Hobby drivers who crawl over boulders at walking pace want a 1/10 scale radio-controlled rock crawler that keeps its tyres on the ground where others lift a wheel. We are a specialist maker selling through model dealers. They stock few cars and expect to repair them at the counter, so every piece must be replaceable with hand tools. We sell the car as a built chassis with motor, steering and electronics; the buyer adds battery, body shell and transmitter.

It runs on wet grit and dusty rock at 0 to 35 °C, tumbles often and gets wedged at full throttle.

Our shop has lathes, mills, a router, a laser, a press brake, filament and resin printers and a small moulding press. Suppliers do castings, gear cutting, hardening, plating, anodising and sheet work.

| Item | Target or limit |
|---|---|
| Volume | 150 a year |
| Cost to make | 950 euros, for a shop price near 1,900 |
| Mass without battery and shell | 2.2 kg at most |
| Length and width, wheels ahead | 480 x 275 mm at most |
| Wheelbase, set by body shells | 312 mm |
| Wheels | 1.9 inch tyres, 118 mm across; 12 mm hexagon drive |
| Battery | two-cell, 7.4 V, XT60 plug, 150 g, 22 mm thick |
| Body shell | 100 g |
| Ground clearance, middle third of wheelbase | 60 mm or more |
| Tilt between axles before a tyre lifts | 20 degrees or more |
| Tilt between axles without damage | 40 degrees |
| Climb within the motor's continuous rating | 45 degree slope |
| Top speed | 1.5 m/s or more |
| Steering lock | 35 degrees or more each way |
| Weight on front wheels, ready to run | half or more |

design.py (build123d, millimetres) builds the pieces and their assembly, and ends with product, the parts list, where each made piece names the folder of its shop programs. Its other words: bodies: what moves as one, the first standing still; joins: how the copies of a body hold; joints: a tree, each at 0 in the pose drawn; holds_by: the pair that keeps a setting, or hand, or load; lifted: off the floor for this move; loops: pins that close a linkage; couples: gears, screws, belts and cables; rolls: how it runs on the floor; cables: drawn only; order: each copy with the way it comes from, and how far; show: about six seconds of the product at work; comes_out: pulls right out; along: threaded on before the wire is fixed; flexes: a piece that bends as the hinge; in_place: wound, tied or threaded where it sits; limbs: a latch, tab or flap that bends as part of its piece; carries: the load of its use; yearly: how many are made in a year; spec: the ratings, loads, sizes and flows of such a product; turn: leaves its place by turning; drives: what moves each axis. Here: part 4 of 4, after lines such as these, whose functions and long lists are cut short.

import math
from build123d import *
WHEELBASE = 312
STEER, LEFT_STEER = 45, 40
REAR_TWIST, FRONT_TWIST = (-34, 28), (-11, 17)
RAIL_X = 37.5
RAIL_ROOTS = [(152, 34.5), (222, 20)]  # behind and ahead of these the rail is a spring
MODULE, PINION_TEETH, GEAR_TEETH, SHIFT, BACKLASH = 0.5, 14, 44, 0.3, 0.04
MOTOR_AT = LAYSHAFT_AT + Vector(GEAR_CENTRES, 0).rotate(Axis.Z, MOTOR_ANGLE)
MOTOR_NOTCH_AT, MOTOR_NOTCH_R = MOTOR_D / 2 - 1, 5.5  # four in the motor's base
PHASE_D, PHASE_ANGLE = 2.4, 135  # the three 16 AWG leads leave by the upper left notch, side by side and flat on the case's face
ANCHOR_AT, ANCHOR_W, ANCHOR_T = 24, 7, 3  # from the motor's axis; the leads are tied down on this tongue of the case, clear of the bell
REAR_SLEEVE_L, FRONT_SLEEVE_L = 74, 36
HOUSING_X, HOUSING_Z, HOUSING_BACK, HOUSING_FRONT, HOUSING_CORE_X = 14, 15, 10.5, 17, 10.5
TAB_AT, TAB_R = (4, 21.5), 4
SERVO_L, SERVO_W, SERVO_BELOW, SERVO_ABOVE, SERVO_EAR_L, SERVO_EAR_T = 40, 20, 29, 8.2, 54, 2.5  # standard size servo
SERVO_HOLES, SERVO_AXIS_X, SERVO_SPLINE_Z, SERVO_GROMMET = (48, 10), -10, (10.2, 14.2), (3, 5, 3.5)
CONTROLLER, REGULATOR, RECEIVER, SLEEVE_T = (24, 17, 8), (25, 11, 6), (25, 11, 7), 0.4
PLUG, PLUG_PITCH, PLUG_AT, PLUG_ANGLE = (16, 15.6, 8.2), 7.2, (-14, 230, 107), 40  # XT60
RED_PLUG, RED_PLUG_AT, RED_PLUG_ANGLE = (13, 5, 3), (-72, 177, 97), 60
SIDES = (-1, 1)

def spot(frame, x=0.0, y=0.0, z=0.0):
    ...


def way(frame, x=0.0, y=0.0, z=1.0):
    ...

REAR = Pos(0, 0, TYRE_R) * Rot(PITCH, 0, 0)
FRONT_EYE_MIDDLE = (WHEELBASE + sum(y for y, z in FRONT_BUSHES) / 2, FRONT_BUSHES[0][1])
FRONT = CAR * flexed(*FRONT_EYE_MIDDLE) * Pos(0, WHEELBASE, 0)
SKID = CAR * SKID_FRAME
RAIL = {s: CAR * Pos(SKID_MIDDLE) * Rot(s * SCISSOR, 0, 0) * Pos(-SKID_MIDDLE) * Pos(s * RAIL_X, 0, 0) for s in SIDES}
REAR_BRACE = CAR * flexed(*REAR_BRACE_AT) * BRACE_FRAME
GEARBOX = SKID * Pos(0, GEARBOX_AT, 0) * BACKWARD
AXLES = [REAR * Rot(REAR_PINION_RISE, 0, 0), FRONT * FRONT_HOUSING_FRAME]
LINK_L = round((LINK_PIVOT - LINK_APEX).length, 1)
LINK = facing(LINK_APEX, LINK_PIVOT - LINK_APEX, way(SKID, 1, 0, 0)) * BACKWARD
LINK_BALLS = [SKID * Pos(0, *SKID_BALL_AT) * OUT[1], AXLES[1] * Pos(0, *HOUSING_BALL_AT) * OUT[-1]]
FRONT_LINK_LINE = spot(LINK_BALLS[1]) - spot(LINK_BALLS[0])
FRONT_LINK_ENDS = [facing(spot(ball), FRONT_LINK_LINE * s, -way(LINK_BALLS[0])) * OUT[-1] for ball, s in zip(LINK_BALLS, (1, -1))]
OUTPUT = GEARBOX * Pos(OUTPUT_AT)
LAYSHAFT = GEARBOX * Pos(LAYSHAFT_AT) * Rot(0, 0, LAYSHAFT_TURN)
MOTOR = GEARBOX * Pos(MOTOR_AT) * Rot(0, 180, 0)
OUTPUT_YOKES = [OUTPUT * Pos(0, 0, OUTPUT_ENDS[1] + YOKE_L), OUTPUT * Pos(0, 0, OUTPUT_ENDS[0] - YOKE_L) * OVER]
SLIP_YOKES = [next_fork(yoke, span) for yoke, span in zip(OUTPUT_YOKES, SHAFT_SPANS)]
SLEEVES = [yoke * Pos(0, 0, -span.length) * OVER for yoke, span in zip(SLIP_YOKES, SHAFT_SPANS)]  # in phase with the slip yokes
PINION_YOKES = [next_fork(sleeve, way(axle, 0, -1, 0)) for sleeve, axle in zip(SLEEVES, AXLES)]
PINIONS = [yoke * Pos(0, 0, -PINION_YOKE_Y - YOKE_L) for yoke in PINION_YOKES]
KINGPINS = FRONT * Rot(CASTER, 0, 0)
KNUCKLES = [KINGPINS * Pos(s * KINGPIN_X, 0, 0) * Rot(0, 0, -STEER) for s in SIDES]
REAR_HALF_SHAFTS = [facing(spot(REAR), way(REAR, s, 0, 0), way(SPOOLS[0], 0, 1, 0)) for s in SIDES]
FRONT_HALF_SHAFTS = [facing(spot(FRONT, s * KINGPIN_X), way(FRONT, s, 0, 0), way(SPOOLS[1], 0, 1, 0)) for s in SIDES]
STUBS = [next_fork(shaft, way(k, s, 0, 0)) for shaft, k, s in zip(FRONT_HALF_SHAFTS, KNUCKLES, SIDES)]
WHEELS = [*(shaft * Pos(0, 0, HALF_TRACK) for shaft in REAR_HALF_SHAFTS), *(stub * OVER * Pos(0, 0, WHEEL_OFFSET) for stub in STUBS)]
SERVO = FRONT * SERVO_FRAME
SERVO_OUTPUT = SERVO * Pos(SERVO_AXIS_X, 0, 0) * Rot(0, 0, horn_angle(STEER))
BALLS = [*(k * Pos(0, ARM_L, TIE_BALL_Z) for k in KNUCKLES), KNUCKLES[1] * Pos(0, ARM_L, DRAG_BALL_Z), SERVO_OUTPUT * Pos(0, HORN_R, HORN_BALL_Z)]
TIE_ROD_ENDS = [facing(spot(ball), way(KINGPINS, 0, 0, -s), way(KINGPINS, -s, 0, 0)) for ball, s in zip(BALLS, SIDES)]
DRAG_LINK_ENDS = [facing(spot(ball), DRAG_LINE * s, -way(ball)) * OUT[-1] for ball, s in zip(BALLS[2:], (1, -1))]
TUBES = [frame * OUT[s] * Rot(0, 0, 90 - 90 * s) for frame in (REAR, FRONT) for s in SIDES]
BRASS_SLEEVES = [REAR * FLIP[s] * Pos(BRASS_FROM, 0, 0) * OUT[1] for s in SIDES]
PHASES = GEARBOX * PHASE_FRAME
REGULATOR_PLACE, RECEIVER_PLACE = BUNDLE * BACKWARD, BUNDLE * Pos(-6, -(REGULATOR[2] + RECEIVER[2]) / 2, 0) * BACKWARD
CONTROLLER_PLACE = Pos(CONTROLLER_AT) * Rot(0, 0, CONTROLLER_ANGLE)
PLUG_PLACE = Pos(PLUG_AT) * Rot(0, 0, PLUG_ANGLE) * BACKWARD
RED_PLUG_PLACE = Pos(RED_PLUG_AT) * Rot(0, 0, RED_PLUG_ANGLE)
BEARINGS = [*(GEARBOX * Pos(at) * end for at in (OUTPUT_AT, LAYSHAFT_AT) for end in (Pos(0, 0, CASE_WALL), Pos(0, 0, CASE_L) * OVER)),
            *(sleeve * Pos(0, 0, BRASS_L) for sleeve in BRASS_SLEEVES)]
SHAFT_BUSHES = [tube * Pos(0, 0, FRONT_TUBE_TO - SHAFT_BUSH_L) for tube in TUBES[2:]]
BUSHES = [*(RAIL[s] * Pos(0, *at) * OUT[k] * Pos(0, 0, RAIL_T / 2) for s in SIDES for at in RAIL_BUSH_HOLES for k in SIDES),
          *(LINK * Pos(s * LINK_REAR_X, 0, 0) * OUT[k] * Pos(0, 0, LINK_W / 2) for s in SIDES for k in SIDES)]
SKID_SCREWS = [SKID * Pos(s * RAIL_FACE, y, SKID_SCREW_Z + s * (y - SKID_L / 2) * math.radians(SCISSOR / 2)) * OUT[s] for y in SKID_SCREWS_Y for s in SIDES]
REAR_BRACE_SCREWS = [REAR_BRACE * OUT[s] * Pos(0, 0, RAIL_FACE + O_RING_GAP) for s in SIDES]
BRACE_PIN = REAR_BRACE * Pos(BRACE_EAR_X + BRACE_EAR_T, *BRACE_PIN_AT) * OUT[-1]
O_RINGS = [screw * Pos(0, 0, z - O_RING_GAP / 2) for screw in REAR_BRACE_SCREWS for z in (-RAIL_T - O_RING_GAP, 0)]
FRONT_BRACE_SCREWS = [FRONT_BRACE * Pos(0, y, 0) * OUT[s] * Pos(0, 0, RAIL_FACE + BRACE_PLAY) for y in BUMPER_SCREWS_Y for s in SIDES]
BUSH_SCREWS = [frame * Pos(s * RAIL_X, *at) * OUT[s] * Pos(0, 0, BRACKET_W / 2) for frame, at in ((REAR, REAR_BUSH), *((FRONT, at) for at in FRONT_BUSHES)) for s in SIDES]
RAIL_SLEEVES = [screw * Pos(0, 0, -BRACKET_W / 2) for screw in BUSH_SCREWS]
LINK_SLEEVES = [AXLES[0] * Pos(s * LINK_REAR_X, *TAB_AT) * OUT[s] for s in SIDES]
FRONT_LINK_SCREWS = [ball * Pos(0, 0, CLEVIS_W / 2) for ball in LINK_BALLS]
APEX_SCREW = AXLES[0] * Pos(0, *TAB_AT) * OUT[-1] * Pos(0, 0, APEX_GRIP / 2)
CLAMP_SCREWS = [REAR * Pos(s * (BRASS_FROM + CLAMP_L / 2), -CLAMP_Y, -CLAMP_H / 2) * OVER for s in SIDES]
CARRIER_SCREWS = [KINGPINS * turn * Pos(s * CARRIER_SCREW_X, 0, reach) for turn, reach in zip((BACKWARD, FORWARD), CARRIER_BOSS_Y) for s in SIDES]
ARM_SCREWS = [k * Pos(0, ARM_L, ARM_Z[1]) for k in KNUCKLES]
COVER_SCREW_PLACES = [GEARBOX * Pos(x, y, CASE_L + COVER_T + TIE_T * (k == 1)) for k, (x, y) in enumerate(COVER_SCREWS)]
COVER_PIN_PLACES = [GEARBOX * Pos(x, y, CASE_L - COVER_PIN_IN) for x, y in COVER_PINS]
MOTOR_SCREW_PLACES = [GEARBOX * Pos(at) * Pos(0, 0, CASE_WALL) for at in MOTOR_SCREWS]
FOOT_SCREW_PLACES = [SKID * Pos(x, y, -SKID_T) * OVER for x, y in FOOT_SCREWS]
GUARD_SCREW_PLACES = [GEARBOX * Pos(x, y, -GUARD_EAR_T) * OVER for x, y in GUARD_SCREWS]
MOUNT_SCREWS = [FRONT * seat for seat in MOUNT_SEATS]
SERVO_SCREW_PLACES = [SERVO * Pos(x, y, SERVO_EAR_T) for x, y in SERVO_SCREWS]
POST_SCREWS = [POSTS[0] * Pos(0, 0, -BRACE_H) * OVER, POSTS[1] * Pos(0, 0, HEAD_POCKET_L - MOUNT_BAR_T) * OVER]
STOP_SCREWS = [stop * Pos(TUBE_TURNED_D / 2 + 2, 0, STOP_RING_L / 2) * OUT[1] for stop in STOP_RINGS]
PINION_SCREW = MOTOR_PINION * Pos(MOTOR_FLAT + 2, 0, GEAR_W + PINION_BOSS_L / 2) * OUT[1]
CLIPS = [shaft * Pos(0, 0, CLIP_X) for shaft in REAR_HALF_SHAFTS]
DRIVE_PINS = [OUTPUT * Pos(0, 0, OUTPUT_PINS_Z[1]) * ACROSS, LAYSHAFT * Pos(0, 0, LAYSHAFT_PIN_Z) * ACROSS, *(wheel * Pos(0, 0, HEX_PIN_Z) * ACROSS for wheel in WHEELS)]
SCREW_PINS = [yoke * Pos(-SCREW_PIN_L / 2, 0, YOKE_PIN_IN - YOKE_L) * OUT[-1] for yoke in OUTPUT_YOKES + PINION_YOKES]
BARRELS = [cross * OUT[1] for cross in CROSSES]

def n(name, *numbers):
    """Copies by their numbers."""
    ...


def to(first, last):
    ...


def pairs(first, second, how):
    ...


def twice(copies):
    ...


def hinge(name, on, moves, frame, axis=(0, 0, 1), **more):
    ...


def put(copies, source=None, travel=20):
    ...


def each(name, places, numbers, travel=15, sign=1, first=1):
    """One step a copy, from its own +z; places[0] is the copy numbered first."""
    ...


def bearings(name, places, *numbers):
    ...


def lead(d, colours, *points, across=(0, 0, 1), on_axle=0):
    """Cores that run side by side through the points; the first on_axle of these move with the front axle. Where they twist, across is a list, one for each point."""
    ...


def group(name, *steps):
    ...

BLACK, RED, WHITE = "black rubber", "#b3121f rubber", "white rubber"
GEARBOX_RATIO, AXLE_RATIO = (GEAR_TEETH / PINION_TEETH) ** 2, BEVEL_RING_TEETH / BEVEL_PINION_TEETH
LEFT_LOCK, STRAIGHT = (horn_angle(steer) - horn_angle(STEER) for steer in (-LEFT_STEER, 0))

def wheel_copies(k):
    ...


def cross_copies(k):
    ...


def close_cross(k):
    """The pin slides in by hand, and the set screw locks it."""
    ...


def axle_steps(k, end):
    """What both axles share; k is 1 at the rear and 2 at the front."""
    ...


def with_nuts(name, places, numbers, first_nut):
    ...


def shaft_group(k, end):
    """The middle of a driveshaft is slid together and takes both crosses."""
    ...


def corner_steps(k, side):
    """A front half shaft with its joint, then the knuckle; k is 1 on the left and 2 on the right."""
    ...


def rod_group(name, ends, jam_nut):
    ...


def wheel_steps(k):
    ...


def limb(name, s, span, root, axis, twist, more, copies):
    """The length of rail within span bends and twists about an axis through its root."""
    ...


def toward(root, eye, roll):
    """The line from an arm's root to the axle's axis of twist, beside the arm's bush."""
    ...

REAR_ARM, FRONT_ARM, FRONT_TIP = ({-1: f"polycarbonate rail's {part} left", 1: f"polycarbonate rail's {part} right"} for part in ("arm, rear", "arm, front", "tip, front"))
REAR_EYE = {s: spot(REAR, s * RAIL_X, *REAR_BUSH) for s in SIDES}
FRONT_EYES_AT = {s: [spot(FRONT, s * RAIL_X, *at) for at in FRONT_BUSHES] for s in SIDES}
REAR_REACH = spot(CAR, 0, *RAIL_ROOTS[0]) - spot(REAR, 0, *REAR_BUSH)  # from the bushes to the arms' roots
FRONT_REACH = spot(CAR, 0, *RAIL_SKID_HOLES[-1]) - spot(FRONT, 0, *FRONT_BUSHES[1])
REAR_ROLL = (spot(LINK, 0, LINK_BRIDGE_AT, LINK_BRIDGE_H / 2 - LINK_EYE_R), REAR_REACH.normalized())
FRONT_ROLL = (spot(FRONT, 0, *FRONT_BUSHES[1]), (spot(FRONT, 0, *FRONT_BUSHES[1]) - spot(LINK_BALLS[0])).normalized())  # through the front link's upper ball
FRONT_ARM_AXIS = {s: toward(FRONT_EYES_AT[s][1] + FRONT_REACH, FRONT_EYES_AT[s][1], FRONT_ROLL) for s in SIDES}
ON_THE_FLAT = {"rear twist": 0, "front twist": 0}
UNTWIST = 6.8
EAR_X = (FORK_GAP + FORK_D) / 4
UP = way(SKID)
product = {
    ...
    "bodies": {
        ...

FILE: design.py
        "rear brace": ["Rear brace-1", "Brace pin-1", "Rear post-1", *n("Brace screw", 1, 2, 3), *n("Brace ring", to(1, 4))],
        "rear axle": ["Rear housing-1", "Gear cover-1", *n("Gear cover screw", to(1, 4)), *n("Rear tube", 1, 2), *n("Tube screw", 1, 2), *n("Rear rail bracket", 1, 2), *n("Bracket screw", to(1, 4)),
                      *n("Brass sleeve", 1, 2), *n("Clamp screw", 1, 2), *n("Bush screw", 1, 2), "Apex screw-1", *n("Lock nut", 7, 8, 13, 14, 15),
                      *n("Rail bush sleeve", 1, 2), *n("Link bush sleeve", 1, 2), *n("Bearing outer", 5, 6), "Head bearing outer-1", "Tail bearing outer-1", *n("Spool bearing outer", 1, 2)],
        "front axle": ["Front housing-1", "Gear cover-2", *n("Gear cover screw", to(5, 8)), *n("Front tube", 1, 2), *n("Tube screw", 3, 4), *n("Front rail bracket", 1, 2), *n("Bracket screw", to(5, 8)),
                       *n("Stop ring", 1, 2), *n("Set screw", 1, 2), *n("Hub carrier", 1, 2), *n("Carrier screw", 1, 2), *n("Bush screw", to(3, 6)), *n("Lock nut", to(9, 12)),
                       *n("Kingpin bush", to(1, 4)), *n("Kingpin screw", to(1, 4)), *n("Shaft bush", 1, 2), "Head bearing outer-2", "Tail bearing outer-2", *n("Spool bearing outer", 3, 4),
                       *n("Carrier front screw", 1, 2), *n("Rail bush sleeve", to(3, 6)), "Front link ball-2", "Front link screw-2", "Lock nut-19",
                       "Servo mount-1", *n("Mount screw", 1, 2), "Servo case-1", *n("Plastic screw", to(3, 6)), "Front post-1", "Brace screw-4"],
        **{name: copies for k, end in ((1, "Rear"), (2, "Front")) for name, copies in {
            f"{end.lower()} upper cross": cross_copies(k),
            f"{end.lower()} slip yoke": [*n("Slip yoke", k), f"{end} shaft rod-1", *n("Rod pin", k)],
            f"{end.lower()} sleeve": [f"{end} shaft sleeve-1"],
            f"{end.lower()} lower cross": cross_copies(k + 2),
            f"{end.lower()} pinion": [*n("Bevel pinion", k), *n("Hub yoke", k + 2), *n("Screw pin", k + 2), *n("Head bearing inner", k), *n("Tail bearing inner", k)],
            f"{end.lower()} spool": [*n("Spool", k), *n("Ring gear", k), *n(f"{end} half shaft", 1, 2), *n("Spool bearing inner", 2 * k - 1, 2 * k), *n("Spool shim", 2 * k - 1, 2 * k),
                                     *([*n("Bearing inner", 5, 6), *n("Shaft clip", 1, 2), *wheel_copies(1), *wheel_copies(2)] if k == 1 else [])]}.items()},
        **{name: copies for k, side in ((1, "Left"), (2, "Right")) for name, copies in {
            f"{side.lower()} knuckle": [f"{side} knuckle-1", f"{side} arm screw-1", *n("Lock nut", 15 + k), *n("Tie rod ball", k), *n("Wheel bearing outer", 2 * k - 1, 2 * k), *["Drag link ball-1"] * (k == 2)],
            f"{side.lower()} cross": cross_copies(4 + k),
            f"{side.lower()} wheel": [*n("Stub axle", k), *n("Wheel bearing inner", 2 * k - 1, 2 * k), *wheel_copies(2 + k)]}.items()},
        "horn": ["Servo output-1", "Servo horn-1", "Horn screw-1", "Ball screw-1", "Drag link ball-2"],
        "drag link": ["Drag link-1", *n("Drag link end", 1, 2), "Jam nut-2"],
        "tie rod": ["Tie rod-1", *n("Tie rod end", 1, 2), "Jam nut-1"],
    },
    "joins": [
        *pairs(n("Bearing outer", to(1, 6)), [*["Gearbox case-1", "Gearbox cover-1"] * 2, *n("Brass sleeve", 1, 2)], "press"),
        *pairs([*n("Head bearing outer", 1, 2), *n("Tail bearing outer", 1, 2)], ["Rear housing-1", "Front housing-1"] * 2, "press"),
        *pairs(n("Wheel bearing outer", to(1, 4)), twice(["Left knuckle-1", "Right knuckle-1"]), "press"),
        *pairs(n("Shaft bush", 1, 2), n("Front tube", 1, 2), "press"),
        *pairs(n("Spool bearing outer", to(1, 4)), twice(["Rear housing-1", "Front housing-1"]), "press"),
        *pairs(n("Brass sleeve", 1, 2), n("Rear tube", 1, 2), "clamp"),
        *pairs([*n("Rod pin", 1, 2), *n("Cover pin", 1, 2), "Brace pin-1"], [*n("Slip yoke", 1, 2), *["Gearbox case-1"] * 2, "Rear brace-1"], "press"),
        *pairs(n("Shaft clip", 1, 2), n("Rear half shaft", 1, 2), "snap"),
        *pairs(n("Elastic bush", to(1, 16)), ["Side rail-1"] * 6 + ["Side rail-2"] * 6 + ["Rear link-1"] * 4, "press"),
        ["Bundle tie-1", "Regulator sleeve-1", "tie"], ["Bundle tie-1", "Receiver sleeve-1", "tie"], ["Lead tie-1", "Gearbox case-1", "tie"],
    ],
    "joints": [
        hinge("throttle", "frame", "output", OUTPUT, after={**ON_THE_FLAT, "steering": 0}),
        hinge("layshaft", "frame", "layshaft", LAYSHAFT),
        hinge("rotor", "frame", "rotor", GEARBOX * Pos(MOTOR_AT)),
        {**hinge("rear swing", "frame", "rear link", LINK * Pos(0, LINK_L, 0), (1, 0, 0)), "type": "turn-slide", "range": {"turn": [-4, 4], "slide": [-0.2, 0.2]},
         "holds_by": ["Elastic bush-1", "Rail bush sleeve-1"]},
        {"name": "rear twist", "type": "hinge", "on": "rear link", "moves": "rear link's eyes", "at": REAR_ROLL[0], "axis": REAR_ROLL[1], "range": list(REAR_TWIST),
         "flexes": "Rear link-1", "lifted": True},
        # As they bend, the rails draw the axle's underside forward, and the link's rear end gives with its bushes
        hinge("rear pitch", "rear link's eyes", "rear axle", AXLES[0] * Pos(0, *TAB_AT), (1, 0, 0), range=[-1, 6], flexes="Rear link-1"),
        {"name": "rear brace", "type": "ball", "on": REAR_ARM[-1], "moves": "rear brace", "at": spot(REAR_BRACE, -RAIL_X), "axis": way(REAR_BRACE, 1, 0, 0),
         "range": {"tilt": [-8, 8], "lean": [-8, 8], "turn": [-1, 1]}, "holds_by": ["Brace ring-1", "Side rail-1"]},
        {"name": "front twist", "type": "hinge", "on": "frame", "moves": "front axle", "at": FRONT_ROLL[0], "axis": FRONT_ROLL[1], "range": list(FRONT_TWIST),
         "holds_by": ["Elastic bush-5", "Rail bush sleeve-5"], "lifted": True},
        {"name": "front link", "type": "ball", "on": "frame", "moves": "front link", "at": spot(LINK_BALLS[0]), "axis": way(LINK_BALLS[0]), "range": {"tilt": [-15, 15], "lean": [-15, 15], "turn": [-15, 15]}},
        *(joint for k, end in enumerate(("rear", "front")) for joint in (
            hinge(f"{end} spool", f"{end} axle", f"{end} spool", AXLES[k], (1, 0, 0)),
            hinge(f"{end} pinion", f"{end} axle", f"{end} pinion", PINIONS[k] * Pos(0, 0, HOUSING_FRONT)),
            hinge(f"{end} lower cross", f"{end} pinion", f"{end} lower cross", PINION_YOKES[k], (1, 0, 0)),
            hinge(f"{end} sleeve", f"{end} lower cross", f"{end} sleeve", SLEEVES[k], (1, 0, 0)),
            {"name": f"{end} shaft slide", "type": "slide", "on": f"{end} sleeve", "moves": f"{end} slip yoke", "at": spot(SLEEVES[k], 0, 0, -(REAR_SLEEVE_L, FRONT_SLEEVE_L)[k]),
             "axis": way(SLIP_YOKES[k]), "range": [-8, 8], "comes_out": True},
            hinge(f"{end} upper cross", f"{end} slip yoke", f"{end} upper cross", SLIP_YOKES[k], (1, 0, 0)))),
        hinge("steering", "front axle", "horn", SERVO_OUTPUT, range=[0, round(LEFT_LOCK)], after=ON_THE_FLAT),  # the transmitter's end points set both locks
        {"name": "drag link", "type": "ball", "on": "horn", "moves": "drag link", "at": spot(BALLS[3]), "axis": way(BALLS[3]), "range": {"tilt": [-25, 25], "lean": [-25, 25], "turn": [-130, 130]}},
        *(joint for k, side in enumerate(("left", "right")) for joint in (
            hinge(f"{side} kingpin", "front axle", f"{side} knuckle", KNUCKLES[k], range=[-1, STEER + LEFT_STEER + 1]),
            hinge(f"{side} wheel", f"{side} knuckle", f"{side} wheel", WHEELS[2 + k]),
            hinge(f"{side} cross", "front spool", f"{side} cross", FRONT_HALF_SHAFTS[k], (1, 0, 0)))),
        {"name": "tie rod", "type": "ball", "on": "right knuckle", "moves": "tie rod", "at": spot(BALLS[1]), "axis": way(BALLS[1]), "range": {"tilt": [-10, 10], "lean": [-10, 10], "turn": [-100, 100]}},
    ],
    "limbs": [length for s, k in zip(SIDES, (0, 6)) for length in (
        limb(REAR_ARM[s], s, (-WHEELBASE, RAIL_ROOTS[0][0]), REAR_EYE[s] + REAR_REACH, toward(REAR_EYE[s] + REAR_REACH, REAR_EYE[s], REAR_ROLL), REAR_TWIST, 2, n("Elastic bush", k + 1, k + 2)),
        limb(FRONT_ARM[s], s, (RAIL_ROOTS[1][0], FRONT_EYE_MIDDLE[0]), FRONT_EYES_AT[s][1] + FRONT_REACH, FRONT_ARM_AXIS[s], FRONT_TWIST, 2.5, n("Elastic bush", k + 5, k + 6)),
        limb(FRONT_TIP[s], s, (FRONT_EYE_MIDDLE[0], 2 * WHEELBASE), *FRONT_ROLL, FRONT_TWIST, 0.5,
             [*n("Elastic bush", k + 3, k + 4), *["Front brace-1", *n("Bumper screw", to(1, 4)), *n("Lock nut", to(3, 6))] * (s < 0)]))],
    "loops": [
        *({"between": [f"{end} upper cross", "output"], "at": spot(yoke, s * EAR_X), "axis": way(yoke, 1, 0, 0)} for end, yoke in zip(("rear", "front"), OUTPUT_YOKES) for s in SIDES),
        *({"between": [f"{side} cross", f"{side} wheel"], "at": spot(stub, EAR_X), "axis": way(stub, 1, 0, 0)} for side, stub in zip(("left", "right"), STUBS)),
        {"between": ["rear axle", REAR_ARM[-1]], "type": "ball", "at": REAR_EYE[-1], "axis": way(REAR, 1, 0, 0)},
        {"between": ["rear axle", REAR_ARM[1]], "type": "slot", "along": REAR_ROLL[1], "at": REAR_EYE[1], "axis": way(REAR, 1, 0, 0)},
        *({"between": [FRONT_TIP[s], "front axle"], "type": "ball", "at": FRONT_EYES_AT[s][0], "axis": way(FRONT, 1, 0, 0)} for s in SIDES),
        {"between": [REAR_ARM[1], "rear brace"], "type": "slot", "along": way(REAR_BRACE, 1, 0, 0), "at": spot(REAR_BRACE, RAIL_X), "axis": way(REAR_BRACE, 0, 1, 0)},
        {"between": ["front link", "front axle"], "type": "ball", "at": spot(LINK_BALLS[1]), "axis": way(LINK_BALLS[1])},
        {"between": ["drag link", "right knuckle"], "type": "ball", "at": spot(BALLS[2]), "axis": way(BALLS[2])},
        {"between": ["tie rod", "left knuckle"], "type": "ball", "at": spot(BALLS[0]), "axis": way(BALLS[0])},
    ],
    "couples": [
        {"follows": "layshaft", "drive": "throttle", "ratio": -GEAR_TEETH / PINION_TEETH, "between": ["Layshaft-1", "Spur gear-2"]},
        {"follows": "rotor", "drive": "layshaft", "ratio": -GEAR_TEETH / PINION_TEETH, "between": ["Motor pinion-1", "Spur gear-1"]},
        *({"follows": f"{end} spool", "drive": f"{end} pinion", "ratio": 1 / AXLE_RATIO, "between": [f"Ring gear-{k}", f"Bevel pinion-{k}"]} for k, end in ((1, "rear"), (2, "front"))),
        *({"follows": FRONT_ARM[s], "drive": "front twist", "ratio": round(1 / FRONT_ARM_AXIS[s].dot(FRONT_ROLL[1]), 2), "between": [f"Elastic bush-{bush}", f"Rail bush sleeve-{sleeve}"]}
          for s, bush, sleeve in ((-1, 5, 5), (1, 11, 6))),
    ],
    "drives": [  # the motor gives 5.3 mN m an ampere, 12 A for good and 25 A briefly, through 9.9 to 1 at 88%; its shorted windings are the drag brake
        {"joint": "throttle", "by": ["Motor stator-1", "Motor bell-1"], "rated": 0.55, "peak": 1.15, "speed": round(1800 * 7.4 * 6 / GEARBOX_RATIO)},
        {"joint": "steering", "by": ["Servo case-1", "Servo output-1"], "rated": 1.2, "peak": 3.5, "speed": 540},
    ],
    "rolls": {"along": [0, 1, 0], "wheels": [["rear spool", "Tyre-1"], ["rear spool", "Tyre-2"]], "driven_by": "rear spool"},
    # 7.4 V, 30 A: the two-cell battery plugs into the XT60; 16 AWG pair to the speed controller, 22 AWG pair on to the regulator. Unplugging it is the stop.
    # Such cars have no fuse: the speed controller cuts off at low voltage, over-current, heat and a lasting stall.
    # Motor: three 16 AWG phases from the speed controller (40 A), which also brakes it. It has no sensors. They are tied to the gearbox case before they turn forward.
    # 6 V, 5 A: regulator to receiver; from there the servo's lead (channel 1, 4 A) and the red accessory plug with its loose, insulated leads (channel 3).
    # Throttle: signal lead from the receiver (channel 2) to the speed controller; on loss of signal the receiver gives neutral.
    "cables": [
        *lead(2.4, [RED, BLACK], spot(PLUG_PLACE, -PLUG[0] / 2 - 3), (-26.5, 221.5, 105), (-29, 226, 108), spot(CONTROLLER_PLACE, CONTROLLER[0] / 2, -3, -1.8), across=(0, 0, 2)),
        *lead(PHASE_D, [BLACK] * 3, spot(CONTROLLER_PLACE, -CONTROLLER[0] / 2, 0, 1.7), (-51, 215, 118), (-45, 221, 123), (-34, 223, 123), (-26, 218, 125), (-20, 209, 129), (-14, 204, 129),
              *(spot(PHASES, x, 0, -PHASE_D / 2) for x in (ANCHOR_AT, MOTOR_NOTCH_AT - MOTOR_NOTCH_R)),
              across=[*[(0.3, 0.95, 0)] * 4, (0.45, 0.8, 0.4), (0.45, 0.6, 0.7), *[way(PHASES, 0, -1, 0)] * 3]),
        *lead(1.6, [RED, BLACK], spot(CONTROLLER_PLACE, CONTROLLER[0] / 2, 4, 1.5), (-25, 238, 118), (-31, 243, 123), (-41, 231, 127), (-44, 218, 124), (-44.5, 214, 117),
              spot(REGULATOR_PLACE, REGULATOR[0] / 2, 0, 1.3), across=(0.7, 0.3, 0.65)),
        *lead(1.3, [BLACK, RED], spot(REGULATOR_PLACE, -REGULATOR[0] / 2, 0, -1.2), (-73, 196, 114), (-76, 192, 114), (-74, 188, 114), spot(RECEIVER_PLACE, -RECEIVER[0] / 2, 2, -1.2)),
        *lead(1.2, [BLACK, RED, WHITE], spot(SERVO, -SERVO_L / 2 - SERVO_GROMMET[0] / 2, 0, SERVO_GROMMET[2] - SERVO_BELOW), (-29, 297, 88), (-32, 284, 97), (-31, 262, 108), (-26, 245, 113),
              (-33, 238, 119), (-47, 228, 119), (-56, 216, 121), (-69, 212, 118), (-77, 203, 115), (-79, 192, 111), (-75, 186, 110), spot(RECEIVER_PLACE, -RECEIVER[0] / 2, -2, 1.2), on_axle=3),
        *lead(1.2, [BLACK, RED, WHITE], spot(CONTROLLER_PLACE, CONTROLLER[0] / 2, -6, 1.2), (-22, 221, 116), (-21, 212, 115), (-28, 209, 118), (-36, 211, 120), (-43, 206, 116),
              spot(RECEIVER_PLACE, RECEIVER[0] / 2, 2, 1.2)),
        *lead(1.2, [RED, BLACK], spot(RECEIVER_PLACE, RECEIVER[0] / 2, -3, 1.2), (-45, 204, 108), (-46, 196, 106), (-56, 191, 104), (-64, 188, 101), spot(RED_PLUG_PLACE, RED_PLUG[0] / 2)),
        *lead(1.2, [RED, BLACK], spot(RED_PLUG_PLACE, -RED_PLUG[0] / 2), (-78, 166, 94), (-87, 166, 94), (-94, 174, 97), (-88, 180, 101), (-72, 182, 103), (-60, 178, 98), (-55, 168, 88),
              (-52, 159, 80), across=(0.4, 0.4, -0.8)),
        *lead(1.2, [WHITE], spot(RECEIVER_PLACE, RECEIVER[0] / 2, -3, -1.2), (-44, 208, 105), (-44, 200, 102), (-55, 195, 102), (-74, 189, 103), (-91, 181, 99), (-98, 172, 96), (-108, 169, 96),
              (-119, 173, 98), (-123, 182, 100), (-122, 190, 102)),  # aerial
    ],
    "order": [
        put("Skid-1"),

        group("gearbox", put("Gearbox case-1"), *bearings("Bearing", BEARINGS, 1, 3), *each("Cover pin", COVER_PIN_PLACES, (1, 2)),
              group("motor", put(["Motor stator-1", "Motor bell-1"]), put("Motor pinion-1", way(GEARBOX), 15), put("Set screw-3", way(PINION_SCREW), 8)), put("@motor", way(MOTOR), 20),
              *each("Motor screw", MOTOR_SCREW_PLACES, (1, 2), 25),
              group("layshaft", put("Layshaft-1"), *each("Drive pin", DRIVE_PINS, [2]), put("Spur gear-1", -way(GEARBOX), 15)), put("@layshaft", way(GEARBOX), 25),
              group("output", put("Output shaft-1"), *each("Drive pin", DRIVE_PINS, [1]), put("Spur gear-2", way(GEARBOX), 25)), put("@output", way(GEARBOX), 35),
              group("cover", put("Gearbox cover-1"), *bearings("Bearing", BEARINGS, 2, 4)), put("@cover", way(GEARBOX), 20), put("Cable tie-1", way(GEARBOX), 10),
              *each("Gearbox screw", COVER_SCREW_PLACES, to(1, 6)), put("Grease screw-1", way(GEARBOX), 10), put("Output collar-1", way(GEARBOX), 15),
              *each("Hub yoke", OUTPUT_YOKES, (1, 2), 12), *each("Screw pin", SCREW_PINS, (1, 2))),
        put("@gearbox", UP, 20), *each("Plastic screw", FOOT_SCREW_PLACES, (1, 2)),
        rod_group("Front link", FRONT_LINK_ENDS, 3), put("@front link", FRONT_LINK_LINE.normalized(), 15), *with_nuts("Front link screw", FRONT_LINK_SCREWS, [1], 18),
        *(put(n("Skid nut", k), UP, 12) for k in to(1, 8)),
        *(put(n("Side rail", k), way(SKID, s, 0, 0), 20) for k, s in zip((1, 2), SIDES)), *each("Skid screw", SKID_SCREWS[2:], to(1, 6)),
        put("Bell guard-1", way(MOTOR), 30), *each("Guard screw", GUARD_SCREW_PLACES, (1, 2)),
        *each("Elastic bush", BUSHES, to(1, 12), 8), *each("Rail bush sleeve", RAIL_SLEEVES, to(1, 6), 10),
        group("rear axle", *axle_steps(1, "Rear"), *each("Rear half shaft", REAR_HALF_SHAFTS, (1, 2), 90),
              *(put(n("Shaft clip", k), way(CLIPS[k - 1], -1, 0, 0), 12) for k in (1, 2)), *each("Brass sleeve", BRASS_SLEEVES, (1, 2), 60), *bearings("Bearing", BEARINGS, 5, 6),
              *with_nuts("Clamp screw", CLAMP_SCREWS, (1, 2), 14),
              shaft_group(1, "Rear"), put("@rear driveshaft", way(PINIONS[0]), 12), *close_cross(3),
              group("rear link", put("Rear link-1"), *each("Elastic bush", BUSHES, to(13, 16), 2.5), *each("Link bush sleeve", LINK_SLEEVES, (1, 2), 12)),
              put("@rear link", way(AXLES[0]), 15), *with_nuts("Apex screw", [APEX_SCREW], [1], 13)),
        put("@rear axle", way(REAR, 0.01, -0.9, -0.43), 30), *close_cross(1), *with_nuts("Bush screw", BUSH_SCREWS, (1, 2), 7), *with_nuts("Link screw", SKID_SCREWS, (1, 2), 1),
        group("front axle", *axle_steps(2, "Front"), *each("Stop ring", TUBES[2:], (1, 2), 25), *each("Set screw", STOP_SCREWS, (1, 2), 6), *each("Shaft bush", SHAFT_BUSHES, (1, 2), 10)),
        put("@front axle", FRONT_LINK_LINE.normalized(), 35), *with_nuts("Bush screw", BUSH_SCREWS, to(3, 6), 9), *with_nuts("Front link screw", FRONT_LINK_SCREWS, [2], 19),
        *each("Hub carrier", TUBES[2:], (1, 2)), *each("Carrier screw", CARRIER_SCREWS, (1, 2), 10), *each("Carrier front screw", CARRIER_SCREWS[2:], (1, 2), 10),
        *corner_steps(1, "Left"), *corner_steps(2, "Right"),
        shaft_group(2, "Front"), put("@front driveshaft", way(BARRELS[1]), 12), *close_cross(2), *close_cross(4),
        group("rear brace", put("Rear brace-1"), put("Rear post-1", way(REAR_BRACE), 10), *each("Brace screw", POST_SCREWS, [3], 20, first=3)),
        put("@rear brace", way(RAIL[1]), 15), *(put(n("Brace ring", k), way(RAIL[1]), 10) for k in (1, 3)), *each("Brace ring", O_RINGS, (2, 4), 5),
        *each("Brace screw", REAR_BRACE_SCREWS, (1, 2), 20), put("Brace pin-1", way(BRACE_PIN), 14),
        rod_group("Tie rod", TIE_ROD_ENDS, 1), put("@tie rod", -way(KINGPINS), 20),
        group("servo mount", put("Servo mount-1"), put("Front post-1", way(FRONT), 10), *each("Brace screw", POST_SCREWS, [4], 45, first=3)),
        put("@servo mount", way(AXLES[1]), 30), *each("Mount screw", MOUNT_SCREWS, (1, 2), 40),
        put(["Servo case-1", "Servo output-1"], way(SERVO), 45), *each("Plastic screw", SERVO_SCREW_PLACES, to(3, 6), first=3),
        put("Servo horn-1", way(SERVO), 10), put("Horn screw-1", way(SERVO), 12),
        rod_group("Drag link", DRAG_LINK_ENDS, 2), put("@drag link", way(SERVO), 20), put("Ball screw-1", way(SERVO), 15),
        *with_nuts("Left arm screw", ARM_SCREWS, [1], 16), *with_nuts("Right arm screw", ARM_SCREWS[1:], [1], 17),
        put("Front brace-1", way(RAIL[1], 0, 1, 0), 35), *with_nuts("Bumper screw", FRONT_BRACE_SCREWS, to(1, 4), 3),
        *(put([f"{name} board-1", f"{name} sleeve-1"], [0, 0, 1], 30) for name in ("Speed controller", "Regulator", "Receiver")),
        {"put": ["Lead tie-1"], "in_place": "tied"}, {"put": ["Bundle tie-1"], "in_place": "tied"}, put(["Battery plug-1", "Accessory plug-1"], [0, 0, 1], 30),
        *(step for k in to(1, 4) for step in wheel_steps(k)),
    ],
    "show": [
        {"move": {"steering": round(STRAIGHT), "throttle": 0, "front twist": UNTWIST, "rear twist": 0}, "seconds": 1},
        {"move": {"throttle": 720, "front twist": UNTWIST, "rear twist": 0}, "seconds": 1.5, "steady": True},
        {"move": {"throttle": 1080, "front twist": 12, "rear twist": -23}, "seconds": 1},
        {"move": {"throttle": 1440, "front twist": -5, "rear twist": 17}, "seconds": 1.3},
        {"move": {"steering": round(LEFT_LOCK), "throttle": 1440, "front twist": 13, "rear twist": 0}, "seconds": 1},
        {"move": {"steering": 0, "throttle": 1440, "front twist": 0, "rear twist": 0}, "seconds": 1.2},
    ],
    "carries": [{"on": ["Servo mount-1"], "newtons": 1.5}, {"on": ["Rear post-1", "Front post-1"], "newtons": 1}],  # battery and body shell
    "spec": {"grams": 1900, "volts": 7.4},
}
